Hello,

I run the equipment programme for a group of police and army bomb disposal teams. We need a tracked bomb disposal robot with a six-axis arm, so that nobody has to walk up to a suspect package or car. We expect to take 30 a year.

It must hold a 20 kg package at full reach on level ground, in front or over either side, and packages up to 250 mm wide. It should reach at least 1.6 m ahead of its tracks and 2.5 m above the floor. The operator also needs an overview from at least 1.5 m up, to see into cars.

It travels in a van bay 1,700 mm long and 1,450 mm high, on a lift rated for 450 kg, and has to pass 800 mm doorways. It must climb stairs at 35° with 180 mm risers, survive driving off a 120 mm kerb, and do at least 2.5 km/h. It works in rain and dust from −15 to +50 °C.

Our vehicles and chargers are 24 V. One charge must last a three-hour mission of driving, waiting and arm work. Operators stand up to 150 m away and use radio or a cable, whichever works that day. An emergency stop, or loss of the link, must take power from all motion and firing lines, even if one switching device sticks. The arm mustn't drop, and the pictures must stay on.

Our tools connect through M12 plugs, and we need four switched outlets. The robot must also carry our window breaker, which has a 25 mm body, and pick it up by itself. A damaged piece of track must be replaceable without scrapping the rest.

The builder makes special vehicles. It has machining, sheet metal and welding in house, and regular suppliers for castings, forgings, extrusions, plastics, rubber, gears, printing, coating and circuit boards.

Regards,
Head of equipment

## Design

**What the 20 kg package asks of everything else**

1. **Arm lengths set the torques.** I take 775 mm from shoulder to elbow, up to 928 mm to the wrist and 470 mm to the middle of the grip. I estimate 19 kg for the upper arm, 24 kg for the forearm, and 10 kg for wrist and gripper. Level and fully out, the joints need:
   - Shoulder: (20 × 2.17 + 10 × 1.90 + 24 × 1.05 + 19 × 0.45) × 9.81 = 943 Nm.
   - Elbow: (20 × 1.40 + 10 × 1.13 + 24 × 0.28) × 9.81 = 451 Nm.
   - Wrist pitch: (20 × 0.47 + 10 × 0.20) × 9.81 = 112 Nm.

2. **Batteries double as ballast.** Over the side, the robot tips about the wheels' outer edge, 330 mm from its middle. Arm and load pull with about 85 kg·m; the other 348 kg hold with 115. Four lead-gel batteries weigh 84 kg. A lithium pack of like energy, at some 25 kg, would leave only 95 kg·m. Lead-gel wins, low in the hull.

**Tracks for stairs and kerbs**

3. **A link track, not a moulded belt.** A torn belt is replaced whole. I use a bought 12B-1 roller chain with 70 stainless shoes per side, each welded to an outer link and carrying a rubber cleat. Pushing out two pins frees one link.

4. **A high front wheel.** Its centre is 245 mm up, so a 180 mm riser meets the track below the axle. No separate climbing arms are needed.

5. **Two sprung wheels per side, two fixed.** With all four sprung, the robot would rock as the arm reaches out. The fixed outer wheels set its level, and the middle ones give way upward over bumps on bell cranks. Each spring pulls 110 + 14.6 × 21 = 417 N, which gives 417 × 105 / 90 = 486 N at the wheel, about an eighth of the robot.

6. **Track drive.** At 35° each side needs 401 × 9.81 × sin 35° × 0.1395 / 2 = 157 Nm. A 750 W gearmotor gives 100 Nm continuously and 260 Nm at its peak. Its spring brake holds the robot on a slope.

**An arm that reaches far and folds short**

7. **A telescopic forearm.** A fixed one of full length would make the folded robot about 1,760 mm long with the gripper straight. A 390 mm stroke brings it to about 1,450 mm. The six axes are turret, shoulder, elbow, telescope, wrist pitch and wrist roll.

8. **Two shoulder reducers.** One 119:1 cycloidal reducer is rated 550 Nm at 2 rpm, too little alone. I put one on each side of the upper arm, driven through one keyed shaft by a 400 W gearmotor. Each carries 472 Nm and loads its own turret cheek. Shims take up the width, so that their main bearings don't press against each other.

9. **Elbow and wrist.** Each has a hollow reducer driven by a belt, so the motor lies along the arm and the cables pass through the joint. The elbow is rated 450 Nm and the wrist 130 Nm.

10. **Telescope guides.** At full stroke the guides' centres are about 100 mm apart. Some 300 Nm puts about 3 kN on each, which drags with about 1,500 N at a friction of 0.25. The screw drive is rated 2,000 N. The guides are phenolic laminate, whose 0.3 mm of play changes by only about 0.02 mm from −20 to 60 °C.

11. **Turret.** A sealed slewing ring carries the arm, and a pinion walks round its internal teeth. The drive gives 300 Nm.

12. **Parallel jaws.** Two parallelogram linkages keep the jaw faces parallel. The opening is 2 × (22.3 + 160 × sin 53°) = 300 mm. At 8,600 N on the screw, each jaw gets 4,300 × 30 × 0.86 / 158 = 700 N before friction, for a set grip of 600 N.

**Seeing, talking and stopping**

13. **A telescopic mast.** A fixed mast with its camera at 1.5 m wouldn't fit the van. This one lifts the camera's axis from 1,211 to 1,681 mm. A 12 mm bore through its foot takes the actuator's 6 mm lead. A 16 mm bore would come within 0.3 mm of two M8 holes; this one leaves 2.3 mm.

14. **Cable reel.** Nine layers of 56 turns hold π × 0.136 × 504 = 215 m of 4 mm cable. It carries 200 m, and winds in as the robot returns.

15. **Two contactors in series** feed all drives and firing lines. The stop button and the link watchdogs open both. Video has a supply ahead of them. Brakes hold the arm, and the jaws' screw holds the grip.

16. **Cables.** The harness lies in a flat spiral under the turret, then rises through the slewing ring. An energy chain stores the telescope's stroke, and a slip ring lets the wrist roll endlessly.

**Making thirty a year**

- Hull: 5052 aluminium, a 5 mm folded tub with 10 mm sides and bulkheads, laser cut, welded and powder coated. The sides, and the 12 mm 6061 rails welded to them, carry the running gear, so they are thick and flat.
- Upper arm: two 8 mm 6061 plates screwed to milled blocks and ribs. It makes a closed box without welding distortion.
- Forearm: milled from one 6061 block, so that reducer seat and telescope channel stay true to each other. Inner corners are rounded for the cutter.
- Inner tube and mast: 6063 extrusions. The inner tube is milled true where it slides.
- Sprocket rings: 450 HB wear steel, cut flat and clamped between turned aluminium discs.
- Road wheels: turned acetal on aluminium hubs, which keep their grip on the bearings when warm.
- Cleats: 140 per robot, 4,200 a year, enough for a compression mould. They are vulcanised onto the shoes.
- Bought: motors, reducers, bearings, slewing ring, chain, springs, batteries, cameras, radio and amplifiers.

**Assembly and service**

1. Weld and coat the hull; fit drives, cranks, springs and wheels; close and tension the tracks.
2. Fit batteries and the electronics tray, then the deck with its slewing ring, and the bay lid.
3. Fit reel, tool magazine and mast.
4. Build the arm joints on the bench. The shoulder reducers' dowels slide in, since pressing them would load sealed bearings.
5. Mount turret and arm, draw the cables through, close the covers and zero the encoders.

The rear lid opens the electronics bay, once the carrier plate with reel and tool magazine is off. The batteries are reached only by lifting the deck with turret and arm.

**Check against the brief**

- 20 kg at full reach: to be tested. On estimated masses the shoulder needs 943 Nm of 1,000 rated, and the wrist 112 of 130; the elbow needs 451 Nm against 450 rated and 585 peak. The arm must be weighed, and the elbow needs a stronger gearmotor or a lighter forearm. In front, arm and load pull with 93 kg·m about the last road wheel, so the other 348 kg must centre at least 0.27 m behind it, which I haven't shown yet. Over the side it stands on level ground, but a 10° cross slope uses up nearly all the side reserve. So the vehicle controller uses its tilt sensor to stop tracks and arm before the robot can tip, leaving only moves that make it stand safer. These limits have yet to be worked out, and no robot is released until they are tested. They cost reach on slopes.
- Package width: met, 300 mm for 250.
- Reach: met, 1.87 m ahead for 1.6 and 2.86 m up for 2.5, to the middle of the grip.
- Overview: met, 1.68 m for 1.5.
- Van bay: to be tested. Folded it comes to about 1,450 mm long and 1,290 mm high, but the arm then passes close over the tool magazine, and the slack of the cable conduit between turret and upper arm must find room under the forearm.
- Doorway: met, 685 mm wide for 800.
- Mass: met, my tally with reel and one tool is 401 kg of 450.
- Stairs: to be tested. The torque is there for short climbs; heating and balance need proof.
- Kerb: to be tested. I assume 13 kN on one wheel, which gives 13,000 × 35.5 / 1,534 = 300 MPa at the axle's 25 mm shoulder, in S355. That leaves out the notch at its 1 mm fillet, which must be worked out for repeated drops.
- Speed: met, 345°/s × 0.1395 m = 3.0 km/h for 2.5.
- Weather: to be tested, above all the bought electronics. The hull's vents are only splash-proof and let dust in, and the forearm has open drains for rain that runs in along the inner tube. So the bare power board and wrist drive board each need a coating or a cover, which isn't in the model.
- Three hours at 24 V: to be tested. 2 × 56 Ah × 24 V allows 896 W on average, less at this discharge rate. The geared motors are rated about 2,650 W together, so the mission needs a power budget, also for −15 °C. Charging is through a 24 V, 20 A socket; whether the buyer's chargers suit it and gel batteries has to be asked.
- Control at 150 m: met by cable, with 200 m on the reel; radio to be tested.
- Stop: if one contactor sticks, the other still cuts the power. The power board's circuit has yet to be drawn and the brakes' torque specified, then all is to be tested on the robot.
- Four M12 outlets: met, on the elbow housing, capped and all free for the tools' own plugs. Leads plugged in for good would end blind at the cable trough, as the wrist's 9 mm lead fills the 10 mm bore of its chain's ends. Still missed is a lead's way on to a tool in the gripper: it has to follow the telescope's 390 mm and the wrist's turns. Its slack and clips have yet to be worked out, and the model doesn't have them.
- Window breaker: carrying it is met, picking it up is to be tested. It sits in a 25 mm bore on pegs with a magnet. With the arm folded, only the right of the three bays has room for it. The mast stands close beside that bay, and the wrist works near its end position there.
- Track repair: met, link by link.
- Cost: not costed.

Trade-offs I accept:

- The outer wheels ride hard.
- At full bump a spring sees 746 MPa of 760 allowed. This one stays open: its fatigue life must be calculated, and may ask for less crank swing.
- Guide play lets the gripper's tip swing about 3 mm either way at full stroke.
- Near the arm's end positions, and wherever it swings over the rear, only joint limits in the controller keep it off hull and mast. Fixed ones won't do: a level upper arm meets the mast with the turret 167° to the right, well inside its 205°. So each joint's limits follow the others' positions. They have yet to be worked out, and no robot is released until they are tested.

design.py (build123d, millimetres) builds the pieces and their assembly, and ends with product, the parts list, where each made piece names the folder of its shop programs. Part 1 of 6:

FILE: design.py
"""X forward from the rear axle, y to the left, z up."""

import functools
import math
from collections import namedtuple
from contextlib import contextmanager

from build123d import *


ADD, CUT = Mode.ADD, Mode.SUBTRACT
SIDES, VIA = (-1, 1), "via"


def polar(radius, angle, about=(0, 0)):
    return about[0] + radius * math.cos(math.radians(angle)), about[1] + radius * math.sin(math.radians(angle))


def circle_of(count, d, first=0, about=(0, 0)):
    return [polar(d / 2, first + k * 360 / count, about) for k in range(count)]


def grid(us, vs):
    return [(u, v) for u in us for v in vs]


def both(size, about=0):
    return about - size, about + size


# Screws and fits
PITCH = {3: 0.5, 4: 0.7, 5: 0.8, 6: 1, 8: 1.25, 10: 1.5, 12: 1.75, 16: 2}
CORE = {3: 2.5, 4: 3.3, 5: 4.2, 6: 5, 8: 6.8, 10: 8.5, 12: 10.2, 16: 14}
FINE = {8: 1, 12: 1.5, 16: 1.5, 20: 1.5, 22: 1.5, 25: 1.5, 50: 1.5}  # ISO 261 pitches of panel fittings
CLEARANCE = {3: 3.4, 4: 4.5, 5: 5.5, 6: 6.6, 8: 9, 10: 11, 12: 13.5}
COUNTERBORE = {3: 6.5, 4: 8, 5: 10, 6: 11, 8: 15, 10: 18}
SOCKET_HEAD = {3: (5.5, 2.5), 4: (7, 3), 5: (8.5, 4), 6: (10, 5), 8: (13, 6), 10: (16, 8), 12: (18, 10)}
HEXAGON = {3: (5.5, 2.4), 4: (7, 3.2), 5: (8, 4.7), 6: (10, 5.2), 8: (13, 6.8), 10: (16, 8.4), 12: (18, 10.8), 16: (24, 14.8)}
TIGHT, RUNNING, SEAT = 0.04, 0.06, 0.08  # a press fit, a running or bonded fit, and a hub pressed into plastic
SNUG, FIRM, LEAD_IN = 0.02, 0.01, 0.5  # a bearing in its housing (N7) and on its shaft (k5), and the chamfer of a seat
CIRCLIP, CIRCLIP_GROOVE = {10: (9.6, 13.2), 17: (16.2, 20.8)}, 1.1  # DIN 471, by the shaft: the groove's floor and the ring's outside; the groove's width
SENSOR_SCREWS = grid((7,), both(9))  # of an encoder's read head

# Hull
HULL_Y, HULL_INNER, HULL_REAR, HULL_BOTTOM, HULL_TOP, TUB_WALL, TUB_BEND = 190, 180, -80, 105, 377, 5, 8
HULL_LINE = [(HULL_REAR, HULL_TOP), (HULL_REAR, HULL_BOTTOM), (900, HULL_BOTTOM), (998, 185), (1004, 258), (996, 309), (930, HULL_TOP)]
HULL_FLOOR = HULL_BOTTOM + TUB_WALL
DECK_UNDER, DECK_TOP, DECK_FRONT, DECK_Y, GASKET, LID_UNDER = HULL_TOP, 385, 927, 193, 2.5, HULL_TOP + 2
DECK_DOWELS = grid((620,), both(HULL_Y - 5))
DECK_SEAM, LEDGE, LEDGE_Y = 297, 20, (-90, 0, 90)
END_LEDGES, SEAM_ROWS = (HULL_REAR + TUB_WALL + LEDGE / 2, DECK_FRONT - 0.6 - LEDGE / 2), both(8, DECK_SEAM)
SIDE_SCREWS = grid((-55, 40, 245, 365, 445, 525, 715, 905), both(HULL_Y - 5))
DECK_SCREWS = SIDE_SCREWS + grid(END_LEDGES + SEAM_ROWS, LEDGE_Y)
PAN_SPACER, PAN_WALL, PAN_SCREWS, BEAM_DEPTH = 20, 5, grid(both(150), both(100)), 30
RECESS = (762, 888, 305, 366)
BLANKING_SCREWS = [(122 + 78 * k, 282) for k in range(3)]
RAIL_X, RAIL_TOP, RAIL_Y = (120, 880), 197, 202
BULKHEAD_X, BULKHEAD_WALL = (317, 884), 10
BATTERY = (278, 175, 190)  # EN 50342 size L3
BATTERY_AT = grid(both(BATTERY[0] / 2 + 0.2, (sum(BULKHEAD_X) + BULKHEAD_WALL) / 2), both(BATTERY[1] / 2))
BATTERY_TOP, POSTS, NICHE = HULL_FLOOR + BATTERY[2], grid(both(105), (60,)), 25  # plus, then minus
BAR_SCREWS = grid([x + BULKHEAD_WALL / 2 for x in BULKHEAD_X], both(88.5))
BULKHEAD_TOP = BATTERY_TOP - 5  # below the lowest battery that the standard allows, so that the bars bear on the batteries
STOP_AT, SWITCH_AT, CHARGER_AT, FIRING_KEY_AT, REAR_CAMERA_AT = (120, 330), (55, 330), (120, 287), (55, 287), (0, 255)
REAR_GLANDS, VENTS, TOW_AT = grid((-48, -78, -108), (335,)), grid((0,), (195, 322)), grid(both(35), (140,))

# Tracks: ISO 606 chain 12B-1, with a shoe on each outer link
TRACK_Y, TRACK_WIDTH, CHAIN_PITCH, CHAIN_RISE, SHOES = 277.5, 130, 19.05, 13.5, 70
LINK_SECTION = [(7.8, -8), (9.7, -8), (9.7, CHAIN_RISE - 1.8), (25, CHAIN_RISE - 1.8), (25, CHAIN_RISE), (7.8, CHAIN_RISE)]  # an outer plate with its K1 tab
TAB_LENGTH = 22
SHOE_LENGTH, SHOE_WALL, SHOE_NOTCH, GUIDE_TOOTH, CLEAT = 35, 4, 9, (13, 25, 19), (30, 16, 13.5)
SPROCKET_Z, SPROCKET_TEETH, SPROCKET_R, SPROCKET_D = 179, 46, 139.5, 294
WHEEL_D, ROLLER_D, WHEEL_Y, GROOVE_HALF, GROOVE_DEPTH = 175, 95, (238, 330), 27, 21.5
WHEEL_Z = CLEAT[2] + SHOE_WALL + WHEEL_D / 2
TRACK_TOP = SPROCKET_Z + SPROCKET_R + CHAIN_RISE
ROAD_WHEELS = [(235 + 200 * k, WHEEL_Z) for k in range(4)]
IDLER, ROLLER = (969, TRACK_TOP - WHEEL_D / 2), (395, TRACK_TOP - ROLLER_D / 2)
AXLE_Y, FIXED_AXLE_Y, AXLE_FOOT, WHEEL_BEARINGS, ROLLER_BEARINGS = 215, 218, 28, (242, 296), (242, 306)
WHEELS = {"Road wheel": (WHEEL_D, (25, 52, 15), WHEEL_BEARINGS, 82, 8),
          "Return roller": (ROLLER_D, (12, 28, 8), ROLLER_BEARINGS, 36, 5)}  # outside, bearing, its places, cap, screw
WHEEL_HUBS = {"Road wheel": (62, 102, circle_of(4, 88)), "Return roller": (34, 78, circle_of(3, 64))}  # barrel, flange, screws
HUB_BACK = WHEEL_Y[0] - 4
WHEEL_BEVEL = (12, 3)  # width and depth at the back of a road wheel's rim, which passes its spring at full bump
AXLE_PLATE_SCREWS = [(-30, 18), (30, 18), (-30, 62), (30, 62)]
ROLLER_SCREWS = circle_of(3, 42, 90)
CRANK_PIVOT, CRANK_TIP, SPRING_ANCHOR, CRANK_WIDTH, CRANK_SWING, SPRING_Y, STOP_D = (90, 58), (-47, 94), (-173, 23), 46, 14, 224.5, 22
SPRING_WIRE, SPRING_D = 4.5, 26
EYE_D, EYE_WIDTH, SPRING_CONE, POST_D = 18, 8, (10, 20), 10  # the cone counts from the post
POST_END = SPRING_Y + EYE_WIDTH / 2 + 0.2
CRANK_HUB_Y, CRANK_HUB_D, CRANK_PIN_D, CRANK_PIN_HEAD = (RAIL_Y + 1, RAIL_Y + 31), 40, 28, 34
CRANK_CAP_Y = (CRANK_HUB_Y[1] + 1.3, CRANK_HUB_Y[1] + 7)
TENSIONER_X, TENSIONER_HALF, TENSIONER_Y, TENSION_PLATE = (762, 1012), 46, 209, 15
TENSION_PLATE_SCREWS, TENSION_SCREW = grid((199.5,), both(36)), (197, 0)
TENSIONER_SCREWS = grid([772 + 25 * k for k in range(5)], both(35))
FRONT_AXLE_SCREWS, FRONT_AXLE_SEAT = grid([946 + 20 * k for k in range(3)], both(33)), 3.5  # they hold the guide's lips down beside the slide
DRIVE_SCREWS, DRIVE_BEARINGS, DRIVE_FLANGE = circle_of(6, 112, 30), (180, 232), (308, 320)
HUB_SCREWS, SPROCKET_BOLTS, HUB_FACE = circle_of(12, 76), circle_of(3, 194, 90), TRACK_Y + TRACK_WIDTH / 2

# Electronics bay
TRAY_X, TRAY_Z, TRAY_WALL, TRAY_FEET, TRAY_HOLES = (-44, 281), 258, 3, grid((-35, 250), both(115)), grid((95,), both(50))
POWER_BOARD_AT, POWER_BOARD, BOARD_INSET, BOARD_WALL = (200, 0), (160, 100), 5, 2.4
POWER_PLUGS = {"24 V in": (-70, -28), "12 V out": (55, -28), "5 V out": (55, -3), "controller": (-70, 34), "stop button": (-50, 43),
               "radio watchdog": (-30, 43), "tether watchdog": (7, 43), "contactor 1": (-10, 43), "contactor 2": (25, 43)}
BAY_UNITS = {  # length, width, height, grams, places, what it is
    "Track amplifier": (140, 90, 40, 800, grid((170,), both(115)), "four-quadrant servo amplifier 24 V 120 A with CAN and brake output"),
    "Mast amplifier": (60, 36, 30, 110, [(67, -149)], "four-quadrant servo amplifier 24 V 10 A with CAN and a 3 A servo outlet"),
    "Reel amplifier": (36, 44, 30, 80, [(261, 80)], "four-quadrant servo amplifier 24 V 10 A with CAN"),
    "Vehicle controller": (110, 90, 36, 450, [(40, 115)], "vehicle controller 24 V with CAN, tilt sensor, battery monitor, and fibre modem with two link watchdog contacts"),
    "Main contactor": (60, 60, 65, 450, [(9, 0), (76, 0)], "sealed contactor 24 V 250 A with mirror contact"),
    "Fuse box": (70, 50, 30, 260, [(25, -60)], "fuse box with bus bars, 2 x 100 A, 50 A, 2 x 10 A and 3 A"),
    "Control fuse box": (50, 36, 30, 90, [(5, -149)], "fuse box with bus bars, 5 A and 2 x 3 A"),
    "Main fuse": (90, 36, 30, 120, [(45, -110)], "fuse holder with 225 A strip fuse and 25 A charging fuse"),
    "Harness plug": (60, 34, 30, 160, [(35, 50)], "keyed modular plug and socket, 2 x 70 A and 20 signal and video contacts")}

# Rear deck
CARRIER_TOP, CARRIER_FRONT = 393, 275
CARRIER_SCREWS = [(x, y) for x, y in DECK_SCREWS if x < CARRIER_FRONT]
DRUM_AT, DRUM_Y, DRUM_WALL, DRUM_REAR, DRUM_FRONT = (160, 495), (-160, 135), 5, 58, 270
DRUM_LINE = [(DRUM_FRONT, CARRIER_TOP), (DRUM_FRONT, 516, 4), (190, 615, 90), (DRUM_REAR, 615, 70), (DRUM_REAR, CARRIER_TOP)]
DRUM_FOOT_Y, DRUM_FOOT_SCREWS, FAIRLEAD_AT = (DRUM_Y[0] - DRUM_WALL - 9, DRUM_Y[1] + DRUM_WALL + 9), (80, 205), (42, 406)
PLUG_HOLDER_AT, FAIRLEAD_END = (-120, 430), -185
DRUM_LEAD_AT = (DRUM_Y[1] - 17, DRUM_AT[1])
DRUM_HOSE = [(-125, 480), (-80, 458), (-35, 458)]
SPOOL_CORE, SPOOL_D, TETHER_D, WINDER_AT, SHEAVE_D = 100, 180, 4, (84, -74), 32  # nine layers of 56 turns hold 215 m
MAGAZINE_Y, UPRIGHT_WALL, UPRIGHT_SCREWS, UPRIGHT_PLUGS = 135, 10, (-25, 35), grid((-15, 5, 25), (557,))
TOOL_TIP, TOOL_ANGLE, TOOL_Y, TOOL_BAYS = (-238, 406), 52, -85, (-85, 0, 85)
CRADLE, CRADLE_SCREWS, TOOL_PEGS = (215, 445, -47, -35), (240, 300, 360), (285, 355)
MAGNET_X, PEG_HOLES = sum(TOOL_PEGS) / 2, (12, 14)  # unequal pegs, so that a tool fits one way only

# Mast
MAST_AT, MAST_OUTER, MAST_INNER, MAST_WALL = (-155, -178), 60, 45, 3
MAST_Z, MAST_FOOT_TOP, MAST_SLIDE_Z, MAST_STROKE = (190, 958), 365, (835, 1474), 470
MAST_SCREWS, MAST_BOLTS = grid(both(11), (291, 320)), grid(both(15), (215, 345))
MAST_TOP, MAST_LOOP, LEAD_X, LEAD_SCREWS = MAST_SLIDE_Z[1] + 8, 625, -44, both(12)
MAST_PLAY = 0.5  # across each tube, for the extrusion's tolerance of 0.3 and the coat
MAST_BRACKET_SCREWS = grid((MAST_AT[1] + 42,), (205, 272, 340))

# Camera heads; z counts from the foot of the neck
NECK_D, NECK_HEIGHT, FORK_BASE, TILT_Z, FORK_HALF, FORK_Y = 46, 70, (71, 112), 195, 31, (37, 59)
FORK_SCREWS, SERVO_SCREWS = grid(both(18), (91,)), circle_of(3, 26, 90)
CAMERA_D, CAMERA_X, LAMP_AT, LAMP_D, LAMP_X = 72, (-65, 62), grid(both(24), (56,)), 40, (4, 68)
SOCKET_SCREWS, TILT_SCREW, PILOT_Z = grid(both(30), both(23)), (0, 31), 84
PAN_BEARING, PAN_SEATS, SPIGOT_TOP, PAN_SCREW_Z = (17, 30, 7), (FORK_BASE[0], 88), 98, 104  # ISO 15 bearings 6903
HEAD_LOOP = (-76, 82)  # the leads' bow, which pan and tilt draw in at their ends
MAST_PAN, MAST_TILT, ELBOW_PAN, ELBOW_TILT, RISER = -60, 62, 0, 36, 38

# Sealed cycloidal reducers with main bearings of their own and a hollow input; front, back and length count from the output's face
Reducer = namedtuple("Reducer", "ratio rating grams output case flange front back length bore flange_m flange_screws output_m output_screws")
ARM_REDUCER = Reducer(ratio=119, rating="300 Nm at 15 rpm, 550 Nm at 2 rpm, 750 Nm peak", grams=3800, output=100, case=110, flange=133,
                      front=32, back=52, length=62, bore=25, flange_m=5, flange_screws=tuple(circle_of(16, 122)),
                      output_m=8, output_screws=tuple(polar(40, a) for a in range(0, 360, 30) if a % 180 != 90))
WRIST_REDUCER = Reducer(ratio=89, rating="85 Nm at 15 rpm, 140 Nm at 2.5 rpm, 210 Nm peak", grams=1600, output=56, case=72, flange=94,
                        front=23, back=35, length=57, bore=15, flange_m=4, flange_screws=tuple(circle_of(8, 84, 22.5)),
                        output_m=6, output_screws=tuple(circle_of(6, 42, 30)))
OUTPUT_PINS, FLANGE_PINS, INPUT_D, INPUT_PROUD = grid((0,), both(40)), grid((0,), both(42)), 40, 13
DOWEL_FLOAT = 0.5  # on a bought unit, one dowel of two lies in a slot that points at the other, so both still carry torque
OUTPUT_DOWEL_LENGTH, OUTPUT_PIN_DEPTH, DOWEL_SEAT = 18, 12, 6.5  # the blind holes of an output, and the blind seats of an arm plate

# Belt stage of elbow and wrist: AT5-340 on 20 and 40 teeth
PULLEY_D, BELT_CENTRES, INPUT_Y, ANGLE_MOTOR_SCREWS = (31, 62), 93.6, -6, grid((0,), both(26))
ELBOW_MOTOR_LENGTH, PITCH_MOTOR_LENGTH = 210, 135

# Turret; x counts from its axis
TURRET_X, TURRET_ANGLE, BASE_HALF, BASE_TOP = 620, 21, 165, 400
BASE_SCREWS = grid(both(150), (-150, -50, 50, 150))
RING_D, RING_INNER_SCREWS, RING_DOWELS = (181, 235, 272), circle_of(12, 214, 15), grid(both(127), (0,))
RING_OUTER_SCREWS = [polar(127, half + a) for half in (0, 180) for a in (-38, -13, 13, 38)]
FLOOR_Z, FLOOR_SCREWS = (440, 465), grid((-155, -60, -15, 30, 70), (457,))
CHEEK_DOWELS = grid((-130, 50), (455,))
TURRET_MODULE, TURRET_TEETH, PINION_TEETH, HUB_TOP = 2.5, 74, 17, 476
PINION_BORE, PINION_WIDTH, PINION_LENGTH, PINION_Z = 20, 24, 44, 414
PINION_X = -TURRET_MODULE * (TURRET_TEETH - PINION_TEETH) / 2
BRIDGE_Z, BRIDGE_LEGS, BRIDGE_LEG_D = (BASE_TOP + 2, PINION_Z - 0.5, FLOOR_Z[0] + 3), grid((-62,), both(37)), 22
TURRET_HUB_SCREWS, TURRET_MOTOR_SCREWS = circle_of(6, 94), circle_of(4, 60, 45, (PINION_X, 0))
SHOULDER, BARREL_D, BARREL_Y = (170, 690), 150, 45
CHEEK_Y, CHEEK_WALL, TURRET_Y, TURRET_REAR, TURRET_FRONT = (95, 177), 107, 185, -183, 106
CHEEK_SCREWS = [(-178, 620), (-178, 532), (-177, 446), (-35, 445), (100, 446), (101, 534), (-121, 744), (29, 753),
                *[polar(70.25, a, SHOULDER) for a in (-84, 0, 86)]]
SHIM, ADAPTOR_Y, SHOULDER_MOTOR_SCREWS, SHOULDER_MOTOR_AT = 0.5, (112, 120), grid(both(32), both(32)), (-260, 145, -30)
COVER, COVER_DEPTH = (-127, 42, 455, 720), 25
COVER_SCREWS, COVER_UNIT_SCREWS = grid((COVER[0] + 5, COVER[1] - 5), (COVER[2] + 7, 587, COVER[3] - 7)), grid((-108, -48), (632, 695))
COVER_SCREWS += [(-38, COVER[3] - 5)]
STRAP_SCREWS, NOSE_SEAM, CHEEK_PLUG = [(65, 648), (218, 655)], ((146, 672), (146, 761)), (70, 470)
RADIO_PLUG_AT, SERVICE_SOCKET_AT, RADIO_SIDE_SCREWS = (-122, 500), (-150, 552), [(-204, 594), (-204, 456), (-218, 459)]
RADIO_LEAD_AT, FEEDER_AT = (-40, 587), (-20, 587)
FRONT_SCREWS, FRONT_LAMPS, FRONT_CAMERA = grid(both(136), (480, 537, 594)), grid(both(52), (555,)), (0, 555)
HOOD_REAR, HOOD_SCREWS, HOOD_RIDGE, HOOD_SLOPE = TURRET_REAR - 3, grid(both(82), (452,)), (-158, 641), 7.5  # the arm folds back over it
HOOD_LINE = [polar(273, -HOOD_SLOPE, HOOD_RIDGE), HOOD_RIDGE, (HOOD_REAR, 615), (HOOD_REAR, 441)]  # it drips off ahead of the front plate
GLAND_AT = polar(42, -HOOD_SLOPE, HOOD_RIDGE)
HOOD_LEDGE, ROOF_SCREWS, HOOD_LEDGE_SCREWS = (15, 240, 15, 20), (30, 130, 230), grid((55, 205), (-13,))  # from the ridge
LEDGE_MIDDLE = CHEEK_Y[0] - HOOD_LEDGE[2] / 2
RADIO_BOX_LINE = [(HOOD_REAR, 606), (-287, 583), (-287, 465), (HOOD_REAR, 445)]
RADIO_BOX_Y, RADIO_BOX_SCREWS, ANTENNA_AT, RADIO, RADIO_AT = 62, grid(both(66), (490, 575)), (-268, 66), (100, 90, 45), (0, 530)
ARM_AMPLIFIER, ARM_AMPLIFIERS, ARM_FUSE, ARM_FUSE_AT = (80, 100, 32), [(-110, 520), (-15, 520), (-15, 670)], (60, 40, 32), (-105, 665)
TOP_SLOPE = 3
TOP_FITTINGS, WHIP_AT, PLUG_Z = {"camera": (-255, -136), "plug": (-115, -136)}, (-48, -198), 500
QUILL_Y, QUILL_KEYS, QUILL_END_KEY = (-165, -121, 128), (-100, 64), -161
CHEEK_HOLES = [(-30, 532), (-134, 590)]
BLOCK_SCREWS, BARREL_CAP_SCREWS = grid((176,), (82, 122)), circle_of(4, 139, 45, SHOULDER)
ARCH_Y, ARCH, ARM_CABLE_AT = 64.5, [polar(24, 90 - HOOD_SLOPE, GLAND_AT), polar(55, 90 - HOOD_SLOPE, GLAND_AT), (-145, 750), (-115, 832),
                                    (-40, 870), (70, 874), (170, 858)], (215, 12)
CONDUIT_LANES = {"orange": (-3.6, -4), "yellow": (3.6, -4), "violet": (-3.6, 4), "black": (3.6, 4), "grey": (-7.7, 0), "red": (7.7, 0)}

# Ranges: the turret from straight ahead, the shoulder from level, elbow and wrist from the straight arm
TURRET_RANGE, SHOULDER_RANGE, ELBOW_RANGE, WRIST_RANGE = (-205, 205), (-54, 175), (-165, 55), (-95, 120)

# Upper arm; x counts from the shoulder
SHOULDER_ANGLE, ARM_LENGTH, ARM_END_D, ARM_HALF, ARM_Y, ARM_INNER = 31, 775, 140, 60, 42.5, 34.5
RIB_Z, RIB_X, DUCT_X, DUCT_HEIGHT = (32.5, 42.5), (175, 640), (61, 714), 30
ARM_SCREWS = grid([77.5 * k for k in range(1, 10)], both(37.5))
NOSE_SCREWS, ARM_DOWELS = [polar(46, a, (ARM_LENGTH, 0)) for a in (65, 0, -65)], [(85, 0), (160, 0)]
DUCT_SCREWS, DUCT_SOCKETS = (215, 410, 605), (235, 270, 305)
SENSOR_HOLE, RIB_HOLE_X = (670, 50.5), 325
DUCT_SCREW_Y, DUCT_GROOVES = -14, (20, 25.5)
ELBOW_DOWELS, CABLE_ANGLE, CABLE_FLOOR = grid((-126,), both(32)), 130, -21
GUIDE_SCREWS = [polar(r, CABLE_ANGLE) for r in (52, 62)]
DRAIN_D, BELT_DRAINS = 5, grid((-100, 0), (-28,))  # under each end of the belt's channel

# Forearm; x counts from the elbow
FOREARM_ANGLE, FOREARM_Y, FOREARM_WALL, FOREARM_COVER, FOREARM_HALF, FOREARM_END, CHANNEL_HALF = -9, (52, 152), 66, 157, 68, 390, 61
HOUSING_TOP, HOUSING_REAR, HOUSING_FRONT = 168, -250, ((80, 168), (133, 68))
FOREARM_LINE = [(HOUSING_REAR, 50, 6), (-175, -FOREARM_HALF, 6), (FOREARM_END, -FOREARM_HALF), (FOREARM_END, FOREARM_HALF),
                (*HOUSING_FRONT[1], 12), (*HOUSING_FRONT[0], 6), (HOUSING_REAR, HOUSING_TOP, 6)]
FOREARM_SCREWS = [*grid((-225, -80, 65), (164,)), (-246, 70)]
TUBE_AT, TUBE, TUBE_WALL, STROKE, EXTENDED, WRIST_X = (109, -6), (80, 100), 4, 390, 75, 613
BRACKET_X, TELESCOPE_MOTOR_AT, HEAD_X = (-158, -134), polar(120, 97, TUBE_AT), -150
TAIL_X, GUIDE_PLAY = BRACKET_X[1] + 10 + EXTENDED, 0.3
MOUTH_SCREWS, TROUGH_SCREWS = grid((80, 138), both(64.5)), grid((150, 250, 350), (64.5,)) + grid((-110, 10, 130, 250, 350), (-64.5,))
DRIVE_BOARD_AT, DRIVE_BOARD, BRIDGES, MOTOR_PLUG_Y = (-42, 114), (170, 88), (-54, -18, 18, 54), -38
ENCODER_PLUGS = grid([16 * k - 76 for k in range(5)], (15,))
DRIVE_PLUGS = {"24 V in": (52, 37), "signal": (79, 30), "camera head": (69, 30), "gripper camera": (79, 3), "firing bus": (79, -12)}
SOCKETS = grid((35, 75), (86, 130))
SLOPE_ANGLE = math.degrees(math.atan2(HOUSING_FRONT[0][1] - HOUSING_FRONT[1][1], HOUSING_FRONT[1][0] - HOUSING_FRONT[0][0]))
BRACKET_SCREWS, STROKE_STOPS = grid((sum(BRACKET_X) / 2,), (95, 135)), grid((TAIL_X + STROKE - EXTENDED + 28,), (TUBE_AT[0], *both(25, TUBE_AT[0])))
HEAD_Y, SEAM_X, COVER_HOLES = sum(FOREARM_Y) / 2, 287, [(70, 95)]
ELBOW_SEAM, TUBE_PLUG_SCREW = (130, -36, 42), (425, -36)  # the seam's radius, start and sweep
ROOF_HOLE, FIRING_UNIT, FIRING_UNIT_AT = (-215, HEAD_Y), (70, 44, 24), (-212, 108)
FLOOR_DRAINS, REAR_DRAIN = grid(both(16, sum(BRACKET_X) / 2), (HEAD_Y,)), (HEAD_Y, 58)  # for rain that runs in along the inner tube
CABLE_SLOT, SLOT_ROOF, SLOT_WINDOW = 21.5, FOREARM_WALL - 2, (0, 38)
TUBE_HOLE_X, TUBE_HOLES = -129, {-1: ((6, 4, 4), (32,)), 1: ((14, 9, 5), both(12))}  # on each side: the grommet and its heights
SKIM, SKIM_END, PLUG_PLAY = 0.5, -140, 0.25  # the tube is milled true where it slides; its plugs leave room for the extruded bore's tolerance
TAIL_SCREWS, NUT_SCREWS, TELESCOPE_MOTOR_SCREWS = grid((13,), both(27, TUBE_AT[0])), circle_of(4, 44, 45, TUBE_AT), circle_of(4, 40, 45,
        TELESCOPE_MOTOR_AT)

# The telescope's energy chain lies in a trough on the forearm's cover, and a duct on the inner tube draws it along
TROUGH_X, TROUGH_Y, TROUGH_Z, TROUGH_WALL = (-126, FOREARM_END), (FOREARM_COVER, FOREARM_COVER + 30), (-72, 78), 2
CHAIN_Y, CHAIN_HEIGHT, CHAIN_END, CHAIN_END_SCREWS = sum(TROUGH_Y) / 2 + 1, 15, (25, 15.6, 11.5), grid(both(7), (0,))
LEAD_DUCT_X, LEAD_DUCT_Y, LEAD_DUCT_Z = (35, 520), both(10, CHAIN_Y), (34, 74)
CHAIN_SEATS = [(LEAD_DUCT_X[0] + CHAIN_END[0] / 2 + ahead, z) for ahead, z in ((STROKE / 2 - EXTENDED, TROUGH_Z[0]), (0, LEAD_DUCT_Z[0]))]
TROUGH_CAP_SCREWS, TROUGH_INLET = grid((-5,), (-45, 10)), (240, 7)
BRACKET_FOOT_SCREWS, LEAD_DUCT_SCREWS = grid((500, 513), (123,)), grid((488, 512), (62,))

# Wrist and gripper; x counts from the pitch axis
WRIST_ANGLE, WRIST_D, WRIST_ENDS, WRIST_FLAT, WRIST_SEAM = -53, 100, (-102, 165), 46, (34, 37)
WRIST_CAP_SCREWS, WRIST_CAP_Y, PLUG_X, PLUG_HALF = grid((-41,), both(41)), 28, (-120, -50), TUBE[0] / 2 - TUBE_WALL - PLUG_PLAY
WRIST_COVER_SCREWS, PLUG_SCREWS = WRIST_CAP_SCREWS + grid((31,), both(31)), grid((-106, -60), both(38))
SADDLE_SCREWS, SADDLE_DOWELS = grid((64, 125), both(11)), grid((42, 105), (0,))
END_SCREWS, ROLL_MOTOR_SCREWS, SPINDLE_SCREWS = circle_of(4, 88, 45), circle_of(4, 42, 45), circle_of(4, 60, 45)
GRIPPER_X, GRIPPER_SCREWS, LINK_HALF, LINK_ROOM = (186, 198, 212), grid((205,), (-54, -30, 30, 54)), 12, 12.2
OUTER_PIVOT, INNER_PIVOT, LINK_LENGTH, LEVER, LEVER_ANGLE = (212, 82), (252, 50), 160, 30, -112.5
LINK_ANGLE, LINK_SHUT, LINK_OPEN, PIN_D = -6, -8, 53, 10
GRIPPER_HALF, LINK_HEEL = 62, (-18, -10)  # the block's edge, and where an outer link's heel lands on it, counted from the pivot
JAW_FACE = -INNER_PIVOT[1] - LINK_LENGTH * math.sin(math.radians(LINK_SHUT))
JAW_SCREWS, JAW_TIP, PAD_WALL = [(24, -8), (44, -8)], 109, 4
VEE_X, VEE_HALF, PAD_LENGTH, LEVER_HALF, LEVER_ROLLER = 62.5, 13.5, 33, 5, 12
SADDLE_Y = TUBE_AT[0] - 49
ROLL_WALL, SLIP_RING_X, SPINDLE_KEYWAY, SPINDLE_HOLE = (30, 38), (48, 78), (4, 7.9, 42, 84), 92
JAW_MOTOR_SCREWS, GRIPPER_CAMERA_SCREWS, PLATE_Y = grid((0,), both(16.5)), grid((228, 270), (0,)), LINK_ROOM + 8
JAW_MOTOR_X, JAW_COLLAR, FINGER_Y = GRIPPER_X[0] - 3, 5, LINK_ROOM + 5
FINGER_PINS = [(0, 0), (OUTER_PIVOT[0] - INNER_PIVOT[0], OUTER_PIVOT[1] - INNER_PIVOT[1])]


# ---------------------------------------------------------------- features
# A feature along "x" has its outline in (y, z), along "y" in (x, z), along "z" in (x, y).
PLANES = {"x": Plane.YZ, "y": Plane.XZ, "z": Plane.XY}
DRAWING = []


def piece(make):
    """Builds a piece once, and keeps its hole table, turned contour and bend line with it."""
    @functools.cache
    @functools.wraps(make)
    def made(*sizes):
        DRAWING.append({"holes": [], "threads": []})
        part = make(*sizes)
        part.drawing = DRAWING.pop()
        return part
    return made


def point(axis, a, u=0, v=0):
    return Vector({"x": (a, u, v), "y": (u, a, v), "z": (u, v, a)}[axis])


def signed_area(corners):
    return sum(a[0] * b[1] - b[0] * a[1] for a, b in zip(corners, corners[1:] + corners[:1])) / 2


def outline(corners=(), rounds=(), blend=0):
    """Corners (u, v), (u, v, radius) or (u, v, VIA) on an arc, joined with circles (u, v, d); blend rounds the notches between them."""
    corners = list(corners) if signed_area(list(corners)) >= 0 else list(corners)[::-1]
    with BuildSketch() as sketch:
        if corners:
            with BuildLine():
                for a, b, c in zip(corners, corners[1:] + corners[:1], corners[2:] + corners[:2]):
                    if VIA in b:
                        ThreePointArc(a[:2], b[:2], c[:2])
                    elif VIA not in a:
                        Line(a[:2], b[:2])
            make_face()
        for u, v, radius in [c for c in corners if len(c) > 2 and c[2] and VIA not in c]:
            fillet(sketch.vertices().sort_by_distance((u, v))[0], radius)
        for u, v, d in rounds:
            with Locations((u, v)):
                Circle(d / 2)
        if blend:
            fillet([c for c in sketch.vertices() if sum(sketch.faces()[0].is_inside(p) for p in circle_of(24, 1, 7, (c.X, c.Y))) > 13], blend)
    return sketch.sketch


def oblong(u0, u1, v0, v1, radius=0):
    return outline([(u0, v0, radius), (u1, v0, radius), (u1, v1, radius), (u0, v1, radius)])


def bar(start, end, width):
    with BuildSketch() as sketch:
        SlotCenterPoint(((start[0] + end[0]) / 2, (start[1] + end[1]) / 2), end, width)
    return sketch.sketch


def arc_slot(radius, start, sweep, width):
    with BuildSketch() as sketch:
        with BuildLine(mode=Mode.PRIVATE):
            arc = CenterArc((0, 0), radius, start, sweep)
        SlotArc(arc, width)
    return sketch.sketch


def prism(sketch, axis, start, end, mode=ADD):
    extrude(Pos(point(axis, start)) * (PLANES[axis] * sketch), abs(end - start), dir=point(axis, 1 if end > start else -1), mode=mode)


def block(x0, x1, y0, y1, z0, z1, mode=ADD):
    with Locations(((x0 + x1) / 2, (y0 + y1) / 2, (z0 + z1) / 2)):
        Box(abs(x1 - x0), abs(y1 - y0), abs(z1 - z0), mode=mode)


def disc(d, axis, start, end, spots=((0, 0),), mode=ADD):
    prism(outline(rounds=[(u, v, d) for u, v in spots]), axis, start, end, mode)


def bored(d, axis, face, to, spots=((0, 0),)):
    """Milled seats for bearings and spigots, with a lead-in at the mouth."""
    disc(d, axis, face, to, spots, CUT)
    mouths = [Plane(point(axis, face, u, v), z_dir=point(axis, to - face)) for u, v in spots]
    with Locations(*mouths):
        Cone(d / 2 + LEAD_IN, d / 2, LEAD_IN, align=(Align.CENTER, Align.CENTER, Align.MIN), mode=CUT)
    DRAWING[-1].setdefault("seats", []).extend(dict(at=tuple(mouth.origin), along=tuple(mouth.z_dir), d=d) for mouth in mouths)


def steps(start, *lengths):
    """A stepped contour from (diameter, up to) pairs, as (radius, height) corners."""
    corners = []
    for d, end in lengths:
        corners += [(d / 2, start), (d / 2, end)]
        start = end
    return corners


def turned(outside, bore=(), axis="z", edge=0.5, at=(0, 0)):
    """Revolves an outer contour round its bore, and breaks the square outer corners for lead-in."""
    sharp = list(outside) + (list(bore)[::-1] or [(0, outside[-1][1]), (0, outside[0][1])])
    sharp = [c for k, c in enumerate(sharp) if c != sharp[k - 1]]
    contour = []
    for a, b, c in zip(sharp[-1:] + sharp[:-1], sharp, sharp[1:] + sharp[:1]):
        back, on = Vector(*a) - Vector(*b), Vector(*c) - Vector(*b)
        if edge and b[0] > 0 and abs(back.dot(on)) < 1e-6 and on.cross(back).Z > 0 and min(back.length, on.length) > 2.4 * edge:
            contour += [tuple(Vector(*b) + way.normalized() * edge)[:2] for way in (back, on)]
        else:
            contour.append(b)
    DRAWING[-1].setdefault("contour", (axis, contour))
    frame = Plane(point(axis, 0, *at), z_dir=point(axis, 1))
    revolve(frame * (Plane.XZ * outline(contour)), Axis(frame.origin, frame.z_dir))


def folded(line, wall, radius, axis, start, end):
    """Sheet along its outer line of corners (u, v) or (u, v, outer radius); the metal lies left of the line."""
    inner = []
    for k, corner in enumerate(line):
        ways = [(Vector(*b[:2]) - Vector(*a[:2])).normalized() for a, b in zip(line[max(k - 1, 0):k + 1], line[max(k - 1, 0) + 1:k + 2])]
        left = sum((Vector(-w.Y, w.X) for w in ways), Vector()).normalized()
        inner.append(tuple(Vector(*corner[:2]) + left * (wall / left.dot(Vector(-ways[0].Y, ways[0].X))))[:2])
    radii = [0, *[c[2] - wall if len(c) > 2 else radius for c in line[1:-1]], 0]
    DRAWING[-1]["fold"] = (axis, [c[:2] for c in line], wall, radii[1:-1])
    prism(outline([(*c[:2], r and r + wall) for c, r in zip(line, radii)] + [(*c, r) for c, r in zip(inner, radii)][::-1]), axis, start, end)


def drill(mouths, along, d, depth, blind=False, tap=0, fine=False, sink=0, counterbore=None, ream=False):
    """Holes of one kind; a blind one ends in the drill's point, and a tapped one has room under its thread."""
    along, pitch = Vector(along).normalized(), (FINE if fine else PITCH).get(tap, 0)
    room = 3.5 * pitch if tap and blind else 1 if ream and blind else 0
    core = tap - pitch if fine else CORE[tap] if tap else round(d - 0.2, 1) if ream else d
    side = [(sink / 2, 0), (d / 2, (sink - d) / 2)] if sink else steps(0, counterbore) + [(d / 2, counterbore[1])] if counterbore else [(d / 2, 0)]
    side += [(d / 2, depth)] + ([(core / 2, depth), (core / 2, depth + room)] if room else [])
    tool = Solid.revolve(Face(Wire.make_polygon([(r, 0, z) for r, z in [(0, 0), *side, (0, depth + room + 0.3 * core * blind)]])), 360, Axis.Z)
    add([Plane(at, z_dir=along).location * tool for at in mouths], mode=CUT)
    DRAWING[-1]["holes"] += [dict(at=tuple(at), along=tuple(along), d=d, core=core, depth=depth, room=room, blind=blind, tap=tap,
                                  pitch=pitch, sink=sink, counterbore=counterbore, ream=ream) for at in mouths]
    DRAWING[-1]["threads"] += [{"male": False, "d": tap, "pitch": pitch, "from": tuple(at), "to": tuple(at + along * depth)} for at in mouths if tap]


def hole(d, axis, face, to, spots=((0, 0),), **kind):
    drill([point(axis, face, u, v) for u, v in spots], point(axis, to - face), d, abs(to - face), **kind)


def tapped(m, axis, face, to, spots=((0, 0),), blind=True, fine=False):
    hole(m, axis, face, to, spots, blind=blind, tap=m, fine=fine)


def reamed(d, axis, face, to, spots=((0, 0),), blind=False):
    hole(d, axis, face, to, spots, blind=blind, ream=True)


def clear(m, axis, face, to, spots=((0, 0),), head=0):
    """Clearance holes for screws; head is the depth of a counterbore."""
    hole(CLEARANCE[m], axis, face, to, spots, counterbore=(COUNTERBORE[m], head) if head else None)


def sunk(m, axis, face, to, spots=((0, 0),)):
    """Clearance holes for ISO 10642 countersunk screws."""
    hole(CLEARANCE[m], axis, face, to, spots, sink=round(2.24 * m, 2))


def thread(male, d, pitch, axis, start, end):
    DRAWING[-1]["threads"].append({"male": male, "d": d, "pitch": pitch, "from": tuple(point(axis, start)), "to": tuple(point(axis, end))})


def gear_outline(module, teeth, backlash=0.12, addendum=1, dedendum=1.25):
    """Involute teeth at 20 degrees, with a tooth on +u."""
    pitch, pressure = module * teeth / 2, math.radians(20)
    base, tip, root = pitch * math.cos(pressure), pitch + addendum * module, pitch - dedendum * module
    involute = lambda a: math.tan(a) - a
    half = lambda r: math.degrees((math.pi * module / 2 - backlash) / pitch / 2 + involute(pressure) - involute(math.acos(min(base / r, 1))))
    foot = max(base, root + 0.3 * module)
    with BuildSketch() as sketch:
        with BuildLine():
            for k in range(teeth):
                a, b = 360 * k / teeth, 360 * (k + 1) / teeth
                for s in SIDES:
                    ThreePointArc(*[polar(r, a + s * half(r)) for r in (foot, (foot + tip) / 2, tip)])
                    Line(polar(root, a + s * half(root)), polar(foot, a + s * half(foot)))
                ThreePointArc(polar(tip, a - half(tip)), polar(tip, a), polar(tip, a + half(tip)))
                ThreePointArc(polar(root, a + half(root)), polar(root, (a + b) / 2), polar(root, b - half(root)))
        make_face()
    return sketch.sketch


# ---------------------------------------------------------------- standard parts
def hexagon(across, about=(0, 0)):
    return outline(circle_of(6, across / math.cos(math.radians(30)), 0, about))


@piece
def make_screw(standard, m, length):
    head, key = SOCKET_HEAD[m]
    shank = [(m / 2 - 0.12 * m, -length), (m / 2, 0.12 * m - length)]
    crown = {"ISO4762": [(m / 2, 0), (head / 2, 0), (head / 2, 0.9 * m), (head / 2 - 0.08 * m, m)], "ISO10642": [(m / 2, -0.62 * m), (1.12 * m, 0)],
             "ISO7380": [(m / 2, 0), (0.95 * m, 0), (0.95 * m, 0.08 * m), (0.75 * m, 0.36 * m), (0.38 * m, 0.55 * m)]}.get(standard, [(m / 2, 0)])
    with BuildPart() as screw:
        turned(shank + crown, edge=0)
        if standard == "ISO4017":
            prism(hexagon(HEXAGON[m][0]), "z", 0, 0.65 * m)
        else:
            prism(hexagon(key if standard == "ISO4762" else 0.55 * m), "z", crown[-1][1], crown[-1][1] - 0.4 * m, CUT)
    return screw.part


@piece
def make_nut(m, locking=False):
    with BuildPart() as nut:
        prism(hexagon(HEXAGON[m][0]), "z", 0, HEXAGON[m][1])
        if locking:
            disc(1.4 * m, "z", HEXAGON[m][1], 1.2 * m)
        disc(m, "z", 0, 1.2 * m, mode=CUT)
    return nut.part


@piece
def make_ring(bore, d, width, edge=0.4):
    """Washers, shims, seals, bushes, pins and the rings of bearings."""
    with BuildPart() as ring:
        turned(steps(0, (d, width)), steps(0, (bore, width)) if bore else (), edge=edge)
    return ring.part


@piece
def make_key(width, height, length):
    with BuildPart() as key:
        prism(bar((0, width / 2), (0, length - width / 2), width), "x", 0, height)
    return key.part


@piece
def make_box_unit(length, width, height):
    """An electronic unit with a ribbed lid, a recess for its plugs, and four M4 in its base."""
    with BuildPart() as unit:
        prism(oblong(*both(length / 2), *both(width / 2), 4), "z", 0, height)
        for k in range(-2, 3):
            block(-length / 2 + 20, length / 2 - 6, *both(1.5, k * width / 6), height - 4, height, CUT)
        block(-length / 2, -length / 2 + 12, *both(width / 2 - 6), height - 12, height, CUT)
        tapped(4, "z", 0, 8, unit_screws(length, width))
    return unit.part


def unit_screws(length, width, about=(0, 0)):
    return grid(both(length / 2 - 8, about[0]), both(width / 2 - 8, about[1]))


@piece
def make_panel_part(m, collar, height, tip, tip_height, behind, bore=0):
    """Sockets, glands, lamps, antennas and buttons that screw into a wall: the thread points to -z."""
    with BuildPart() as fitting:
        turned(steps(-behind, (m, 0), (collar, height), (tip, height + tip_height)), steps(-behind, (bore, height + tip_height)) if bore else ())
        thread(True, m, FINE.get(m) or PITCH[m], "z", 0, -behind)
    return fitting.part


@piece
def make_panel_nut(m, across):
    with BuildPart() as nut:
        prism(hexagon(across), "z", 0, 4)
        disc(m, "z", 0, 4, mode=CUT)
        thread(False, m, FINE[m], "z", 0, 4)
    return nut.part


@piece
def make_motor_case(d, gearhead, motor_d, length, pilot, shaft, m, spots):
    """Gearhead, motor, brake and encoder behind the tapped mounting face at z = 0."""
    with BuildPart() as case:
        rear = steps(-length, (motor_d - 6, -0.9 * length), (motor_d, -0.72 * length), (motor_d - 2, -0.71 * length), (motor_d, -gearhead),
                     (d, 0), (pilot - 0.1, 3))
        turned(rear, [(0, -length), (0, -12), *steps(-12, (shaft + 4.2, -9), (shaft + 0.1, 3))])
        for u, v in [at for at in spots if math.hypot(*at) + m > d / 2]:
            disc(2 * m, "z", -4 * m, 0, [(u, v)])
        tapped(m, "z", 0, -2 * m, spots)
    return case.part


@piece
def make_angle_motor(length):
    """A right-angle gearhead behind z = 0 with its motor along -x; the slots in its feet tension the belt."""
    with BuildPart() as case:
        prism(oblong(-20, 20, -20, 20, 3), "z", -40, 0)
        prism(oblong(-9, 9, -31, 31, 3), "z", -6, 0)
        turned(steps(-length, (34, 12 - length), (40, -22), (32, -20)), axis="x", at=(0, -20))
        disc(16.2, "z", -12, -9, mode=CUT)
        disc(12.1, "z", -9, 0, mode=CUT)
        for u, v in ANGLE_MOTOR_SCREWS:
            prism(bar((u - 1, v), (u + 1, v), CLEARANCE[4]), "z", -6, 0, CUT)
    return case.part


@piece
def make_motor_shaft(d, length, key=0, key_length=0, collar=0, journal=0):
    """A motor's output with its DIN 6885 key on +x, or with a flat; a journal runs on past the key."""
    with BuildPart() as shaft:
        turned(steps(-11.9, (d + collar + 4, -9.1), *([(d + collar, length - key_length - 4)] if collar else []), (d, length + journal)))
        if key:
            prism(bar((0, length - key_length - 2 + key / 2), (0, length - 2 - key / 2), key - 0.04), "x", d / 4, d / 2 + 0.4 * key)
        elif key_length:
            block(d / 2 - 1, d, -d, d, length - key_length, length, CUT)
    return shaft.part


@piece
def make_reducer_case(size):
    with BuildPart() as case:
        turned(steps(11, (size.case - TIGHT, size.front), (size.flange, size.back), (size.case - TIGHT, size.length)),
               steps(11, (size.output + 0.1, 19.95), (size.output + 4.1, 45.05), (INPUT_D + 0.1, size.length)))
        clear(size.flange_m, "z", size.front, size.back, size.flange_screws)
        if size is WRIST_REDUCER:
            reamed(4, "z", size.front, size.back, FLANGE_PINS)
    return case.part


@piece
def make_reducer_output(size):
    with BuildPart() as output:
        turned(steps(0, (size.output - TIGHT, 20), (size.output + 4, 45)), steps(0, (size.bore + 12.1, 23.95), (50.1, 36.05), (INPUT_D + 0.1, 45)))
        tapped(size.output_m, "z", 0, 15, size.output_screws)
        if size is ARM_REDUCER:
            reamed(8, "z", 0, OUTPUT_PIN_DEPTH, OUTPUT_PINS, blind=True)
    return output.part


@piece
def make_reducer_input(size):
    """It has a flat for a pulley, and in the larger size a DIN 6885 keyway for a shaft."""
    end = size.length + INPUT_PROUD
    with BuildPart() as sleeve:
        turned(steps(6, (size.bore + 12, 24), (50, 36), (INPUT_D - SNUG, end)), steps(6, (size.bore + TIGHT, end)))
        block(-INPUT_D, 1 - INPUT_D / 2, -10, 10, size.length + 1, end, CUT)
        if size is ARM_REDUCER:
            block(0, 15.8, *both(4.02), 6, end, CUT)
    return sleeve.part


@piece
def make_reducer_pulley():
    d = PULLEY_D[1]
    with BuildPart() as pulley:
        turned(steps(1, (d, INPUT_PROUD)), steps(1, (INPUT_D, INPUT_PROUD)))
        with PolarLocations(d / 2, 40):
            Box(2.4, 2.4, 3 * INPUT_PROUD, mode=CUT)
        tapped(4, "x", -d / 2, 1 - INPUT_D / 2, [(0, 7)], blind=False)
    return pulley.part


def joint_belt_line(grow):
    return Wire(belt_line([(Vector(x, 0), d / 2 + grow) for x, d in zip((-BELT_CENTRES, 0), PULLEY_D)]))


@piece
def make_joint_belt():
    with BuildPart() as belt:
        prism(Face(joint_belt_line(1.5), [joint_belt_line(0)]), "z", 2, 12)
    return belt.part


@piece
def make_read_head():
    with BuildPart() as head:
        block(0, 12, -14, 14, 0, 8)
        sunk(3, "z", 8, 0, SENSOR_SCREWS)
    return head.part


def read_head_screws(radius, angle, about=(0, 0)):
    return [polar(math.hypot(radius + u, v), angle + math.degrees(math.atan2(v, radius + u)), about) for u, v in SENSOR_SCREWS]


@piece
def make_locknut(bore, pitch, d, height):
    """Its locking screw presses a threaded insert into the shaft's thread."""
    with BuildPart() as nut:
        turned(steps(0, (d, height)), steps(0, (bore, height)))
        with PolarLocations(d / 2, 4, 45):
            Box(5, 6, 3 * height, mode=CUT)
        tapped(6, "x", d / 2, bore / 2 - 0.5, [(0, height / 2)], blind=False)
        thread(False, bore, pitch, "z", 0, height)
    return nut.part

@piece
def make_circlip(shaft):
    bore, d = CIRCLIP[shaft]
    with BuildPart() as clip:
        turned(steps(0, (d, 1)), steps(0, (bore, 1)), edge=0)
        block(0, d, *both(1), 0, 1, CUT)
    return clip.part


# ---------------------------------------------------------------- hull
def shifted(spots, by):
    return [(u + by[0], v + by[1]) for u, v in spots]


def crank_pivots():
    return shifted(ROAD_WHEELS[1:3], CRANK_PIVOT)


def crank_stops():
    """The sleeves that the wheel's arm meets at full droop and at full bump, from the pivot."""
    arm = math.degrees(math.atan2(-CRANK_PIVOT[1], -CRANK_PIVOT[0]))
    return [polar((CRANK_WIDTH + STOP_D) / 2, arm - swing + side, polar(reach, arm - swing)) for swing, side, reach in ((0, 90, 28), (CRANK_SWING, -90, 62))]


@piece
def make_hull_side():
    wall = HULL_Y - HULL_INNER
    with BuildPart() as side:
        prism(outline([HULL_LINE[0], *[(*c, TUB_BEND + TUB_WALL) for c in HULL_LINE[1:-1]], HULL_LINE[-1]]), "y", 0, wall)
        prism(oblong(*RECESS, 6), "y", 0, wall, CUT)
        disc(92.4, "y", 0, wall, [(0, SPROCKET_Z)], CUT)
        clear(8, "y", 0, wall, shifted(DRIVE_SCREWS, (0, SPROCKET_Z)))
        reamed(20, "y", 0, wall, [ROLLER])
        reamed(10, "y", 0, wall, shifted(crank_pivots(), SPRING_ANCHOR))
        reamed(CRANK_PIN_D, "y", 0, wall, crank_pivots())
        tapped(6, "y", 0, wall, shifted(TENSIONER_SCREWS, (0, IDLER[1])) + shifted(ROLLER_SCREWS, ROLLER) + BLANKING_SCREWS, blind=False)
        tapped(8, "y", 0, wall, shifted(FRONT_AXLE_SCREWS, (0, IDLER[1])), blind=False)
        tapped(5, "z", HULL_TOP, HULL_TOP - 14, [(x, wall / 2) for x, y in SIDE_SCREWS if y > 0])
        reamed(5, "z", HULL_TOP, HULL_TOP - 12, [(DECK_DOWELS[0][0], wall / 2)], blind=True)
    return side.part


@piece
def make_hull_tub():
    with BuildPart() as tub:
        folded(HULL_LINE, TUB_WALL, TUB_BEND, "y", -HULL_INNER, HULL_INNER)
        for d, spots in ((22.4, [STOP_AT, SWITCH_AT, CHARGER_AT, FIRING_KEY_AT, REAR_CAMERA_AT]), (20.4, REAR_GLANDS), (50.4, VENTS), (13, TOW_AT),
                         (9, MAST_BRACKET_SCREWS)):
            disc(d, "x", HULL_REAR, HULL_REAR + TUB_WALL, spots, CUT)
    return tub.part


@piece
def make_recess_back():
    with BuildPart() as back:
        prism(oblong(RECESS[0] - 8, RECESS[1] + 8, RECESS[2] - 3, RECESS[3] + 4, 4), "y", 0, 3)
    return back.part


@piece
def make_bulkhead():
    with BuildPart() as wall:
        prism(outline([(-HULL_INNER, HULL_FLOOR + 12), (12 - HULL_INNER, HULL_FLOOR), (HULL_INNER - 12, HULL_FLOOR),
                       (HULL_INNER, HULL_FLOOR + 12), (HULL_INNER, BULKHEAD_TOP), (-HULL_INNER, BULKHEAD_TOP)]), "x", *both(BULKHEAD_WALL / 2))
        for y in both(80):
            prism(oblong(*both(55, y), HULL_FLOOR + 45, BATTERY_TOP - 45, 20), "x", *both(BULKHEAD_WALL / 2), CUT)
        tapped(5, "z", BULKHEAD_TOP, BULKHEAD_TOP - 16, [(0, y) for _, y in BAR_SCREWS[:2]])
    return wall.part


@piece
def make_side_rail():
    wall = RAIL_Y - HULL_Y
    with BuildPart() as rail:
        prism(oblong(*RAIL_X, HULL_BOTTOM + 2, RAIL_TOP, 6), "y", 0, wall)
        tapped(8, "y", 0, wall, [spot for wheel in ROAD_WHEELS[::3] for spot in shifted(AXLE_PLATE_SCREWS, wheel)], blind=False)
        tapped(10, "y", 0, wall, [at for stop in crank_stops() for at in shifted(crank_pivots(), stop)], blind=False)
        reamed(CRANK_PIN_D, "y", 0, wall, crank_pivots())
        reamed(10, "y", 0, wall, shifted(crank_pivots(), SPRING_ANCHOR))
    return rail.part


@piece
def make_ledge(width, rows):
    with BuildPart() as ledge:
        block(*both(width / 2), *both(HULL_INNER), -LEDGE, 0)
        tapped(5, "z", 0, -14, grid(rows, LEDGE_Y))
    return ledge.part


@piece
def make_tow_bar():
    with BuildPart() as backing:
        prism(oblong(-55, 55, *both(20, TOW_AT[0][1]), 4), "x", 0, 15)
        tapped(12, "x", 0, 15, TOW_AT, blind=False)
    return backing.part


@piece
def make_deck():
    rear = DECK_SEAM + 0.3
    with BuildPart() as deck:
        prism(outline([(rear, -DECK_Y), (DECK_FRONT, -DECK_Y, 4), (DECK_FRONT, DECK_Y, 4), (rear, DECK_Y)]), "z", DECK_UNDER, DECK_TOP)
        disc(116, "z", DECK_UNDER, DECK_TOP, [(TURRET_X, 0)], CUT)
        sunk(5, "z", DECK_TOP, DECK_UNDER, [(x, y) for x, y in DECK_SCREWS if x > DECK_SEAM])
        clear(8, "z", DECK_TOP, DECK_UNDER, shifted(BASE_SCREWS, (TURRET_X, 0)))
        reamed(5, "z", DECK_TOP, DECK_UNDER, DECK_DOWELS)
    return deck.part


@piece
def make_bay_lid():
    front = DECK_SEAM - 0.3
    with BuildPart() as lid:
        prism(outline([(HULL_REAR, -DECK_Y, 4), (front, -DECK_Y), (front, DECK_Y), (HULL_REAR, DECK_Y, 4)]), "z", LID_UNDER, DECK_TOP)
        clear(5, "z", DECK_TOP, LID_UNDER, CARRIER_SCREWS)
        sunk(5, "z", DECK_TOP, LID_UNDER, grid(SEAM_ROWS[:1], LEDGE_Y))
    return lid.part


def lid_screws():
    return [(x, y) for x, y in DECK_SCREWS if x < DECK_SEAM]


@piece
def make_deck_gasket():
    """Drawn at its free thickness: the bay lid squeezes it by a fifth, down to the spacers in its holes."""
    with BuildPart() as gasket:
        prism(oblong(HULL_REAR, DECK_SEAM - 0.3, *both(HULL_Y + 2), 4), "z", 0, GASKET)
        prism(oblong(END_LEDGES[0] + 8, SEAM_ROWS[0] - 7, *both(HULL_INNER - 2), 4), "z", 0, GASKET, CUT)
        disc(8, "z", 0, GASKET, lid_screws(), CUT)
    return gasket.part


@piece
def make_deck_beam():
    with BuildPart() as beam:
        block(-12.5, 12.5, -172, 172, -BEAM_DEPTH, 0)
        tapped(8, "z", 0, -20, [(0, y) for _, y in BASE_SCREWS[:4]])
        tapped(5, "z", -BEAM_DEPTH, 12 - BEAM_DEPTH, [(0, y) for _, y in PAN_SCREWS[:2]])
    return beam.part


@piece
def make_cable_pan():
    """The turret's harness lies on it in a flat spiral, which winds and unwinds as the turret turns. It is plastic, as it hangs over the batteries."""
    with BuildPart() as pan:
        prism(oblong(-175, 175, -172, 172, 40), "z", 0, PAN_WALL)
        clear(5, "z", PAN_WALL, 0, PAN_SCREWS)
    return pan.part


@piece
def make_battery():
    length, width, height = BATTERY
    with BuildPart() as battery:
        prism(oblong(*both(length / 2), *both(width / 2), 6), "z", 0, height)
        for s in SIDES:
            block(80 * s, length / 2 * s, 35, width / 2, height - NICHE, height, CUT)
        disc(17, "z", height - NICHE, height - NICHE + 18, POSTS)
    return battery.part


@piece
def make_pole_clamp():
    with BuildPart() as clamp:
        prism(oblong(-17, 17, -17, 17, 6), "z", 0, NICHE - 2)
        disc(17, "z", 0, 18, mode=CUT)  # EN 50342 post
    return clamp.part


@piece
def make_battery_liner():
    with BuildPart() as liner:
        prism(oblong(BULKHEAD_X[0] + 25, BULKHEAD_X[1] - 15, HULL_FLOOR + 15, BATTERY_TOP - 40, 8), "y", 0, HULL_INNER - BATTERY[1])
        disc(CRANK_PIN_HEAD + 4, "y", 0, HULL_INNER - BATTERY[1], crank_pivots(), CUT)
    return liner.part


@piece
def make_battery_bar():
    with BuildPart() as hold:
        block(BULKHEAD_X[0] - 4, BULKHEAD_X[1] + BULKHEAD_WALL + 4, -15, 15, 0, 15)
        clear(5, "z", 15, 0, [(x, 0) for x, _ in BAR_SCREWS[::2]])
    return hold.part


def board_screws(size, about=(0, 0)):
    return grid(both(size[0] / 2 - BOARD_INSET, about[0]), both(size[1] / 2 - BOARD_INSET, about[1]))


@piece
def make_board(size):
    with BuildPart() as board:
        prism(oblong(*both(size[0] / 2), *both(size[1] / 2)), "z", 0, BOARD_WALL)
        disc(3.2, "z", 0, BOARD_WALL, board_screws(size), CUT)
    return board.part


@piece
def make_board_spacer():
    with BuildPart() as spacer:
        prism(hexagon(5.5), "z", 0, 8)
        disc(3, "z", -4, 0)
        tapped(3, "z", 8, 2.5)
        thread(True, 3, 0.5, "z", 0, -4)
    return spacer.part


@piece
def make_tray():
    rear, front = TRAY_X
    with BuildPart() as tray:
        prism(outline([(rear, -170, 8), (front, -170, 8), (front, 170, 8), (rear, 170, 8), (rear, 90), (-25, 90, 8), (-25, -90, 8),
                       (rear, -90)]), "z", 0, TRAY_WALL)
        disc(30, "z", 0, TRAY_WALL, TRAY_HOLES, CUT)
        clear(6, "z", TRAY_WALL, 0, TRAY_FEET)
        clear(4, "z", TRAY_WALL, 0, [spot for length, width, _, _, places, _ in BAY_UNITS.values() for at in places
                                     for spot in unit_screws(length, width, at)])
        tapped(3, "z", TRAY_WALL, 0, board_screws(POWER_BOARD, POWER_BOARD_AT), blind=False)
    return tray.part


@piece
def make_grommet(opening, bore, length):
    with BuildPart() as grommet:
        turned(steps(-length, (opening + 0.8, 0), (opening + 3, 2)), steps(-length, (bore, 2)))
    return grommet.part


@piece
def make_buffer():
    with BuildPart() as buffer:
        turned(steps(-8, (6, 0), (20, 15)))
        tapped(6, "z", 15, 7)
        thread(True, 6, 1, "z", 0, -8)
    return buffer.part


@piece
def make_eye_bolt():
    with BuildPart() as eye:
        turned(steps(-20.5, (12, 0), (30, 10)))
        with Locations(Pos(0, 0, 26.5) * Rot(90, 0, 0)):
            Torus(21, 6)
        thread(True, 12, PITCH[12], "z", 0, -20.5)
    return eye.part


# ---------------------------------------------------------------- running gear; round pieces lie along z, which counts from the robot's middle
@piece
def make_track_motor():
    with BuildPart() as case:
        prism(oblong(-64, 64, -64, 64, 14), "z", 60, 170)
        disc(128, "z", 170, HULL_INNER)
        turned(steps(64, (112, 90), (104, 205), (108, 264)), axis="x", at=(0, 115))
        block(*both(14, TRAY_FEET[-1][0]), -64, 64, 100, 130)
        disc(56.2, "z", 90, HULL_INNER, mode=CUT)
        disc(62.2, "z", 90, 96.1, mode=CUT)
        disc(84, "z", 165, HULL_INNER, mode=CUT)
        tapped(8, "z", HULL_INNER, 162, DRIVE_SCREWS)
        for s in SIDES:
            tapped(6, "y", 64 * s, 54 * s, [(x, y) for x, y in TRAY_FEET if y > 0])
    return case.part


@piece
def make_hollow_output(d, bore, start, end, key, key_top, collar=0):
    with BuildPart() as sleeve:
        turned(steps(start, *([(d + collar, start + 5.9)] if collar else []), (d, end)), steps(start, (bore, end)))
        block(0, key_top, *both(key / 2 + 0.02), start, end, CUT)
    return sleeve.part


@piece
def make_drive_housing():
    first, second = DRIVE_BEARINGS
    with BuildPart() as housing:
        turned(steps(first, (92, HULL_Y), (130, HULL_Y + 12), (94, 262)),
               steps(first, (80 - SNUG, first + 18), (72, second - 0.1), (80 - SNUG, 262)))  # ISO 15 bearings 6208
        clear(8, "z", HULL_Y + 12, HULL_Y, DRIVE_SCREWS)
    return housing.part


@piece
def make_drive_spacer():
    """The nut clamps both inner rings against it. It is 0.1 longer than the housing's shoulder, so the balls take none of that force."""
    start, end = DRIVE_BEARINGS[0] + 18, DRIVE_BEARINGS[1]
    with BuildPart() as spacer:
        turned(steps(start, (48, end)), steps(start, (40.2, end)))
    return spacer.part


def keyway(radius, width, depth, start, end, s=1):
    """A DIN 6885 key seat on side s of x."""
    prism(bar((0, start + width / 2), (0, end - width / 2), width), "x", s * (radius - depth), s * radius, CUT)
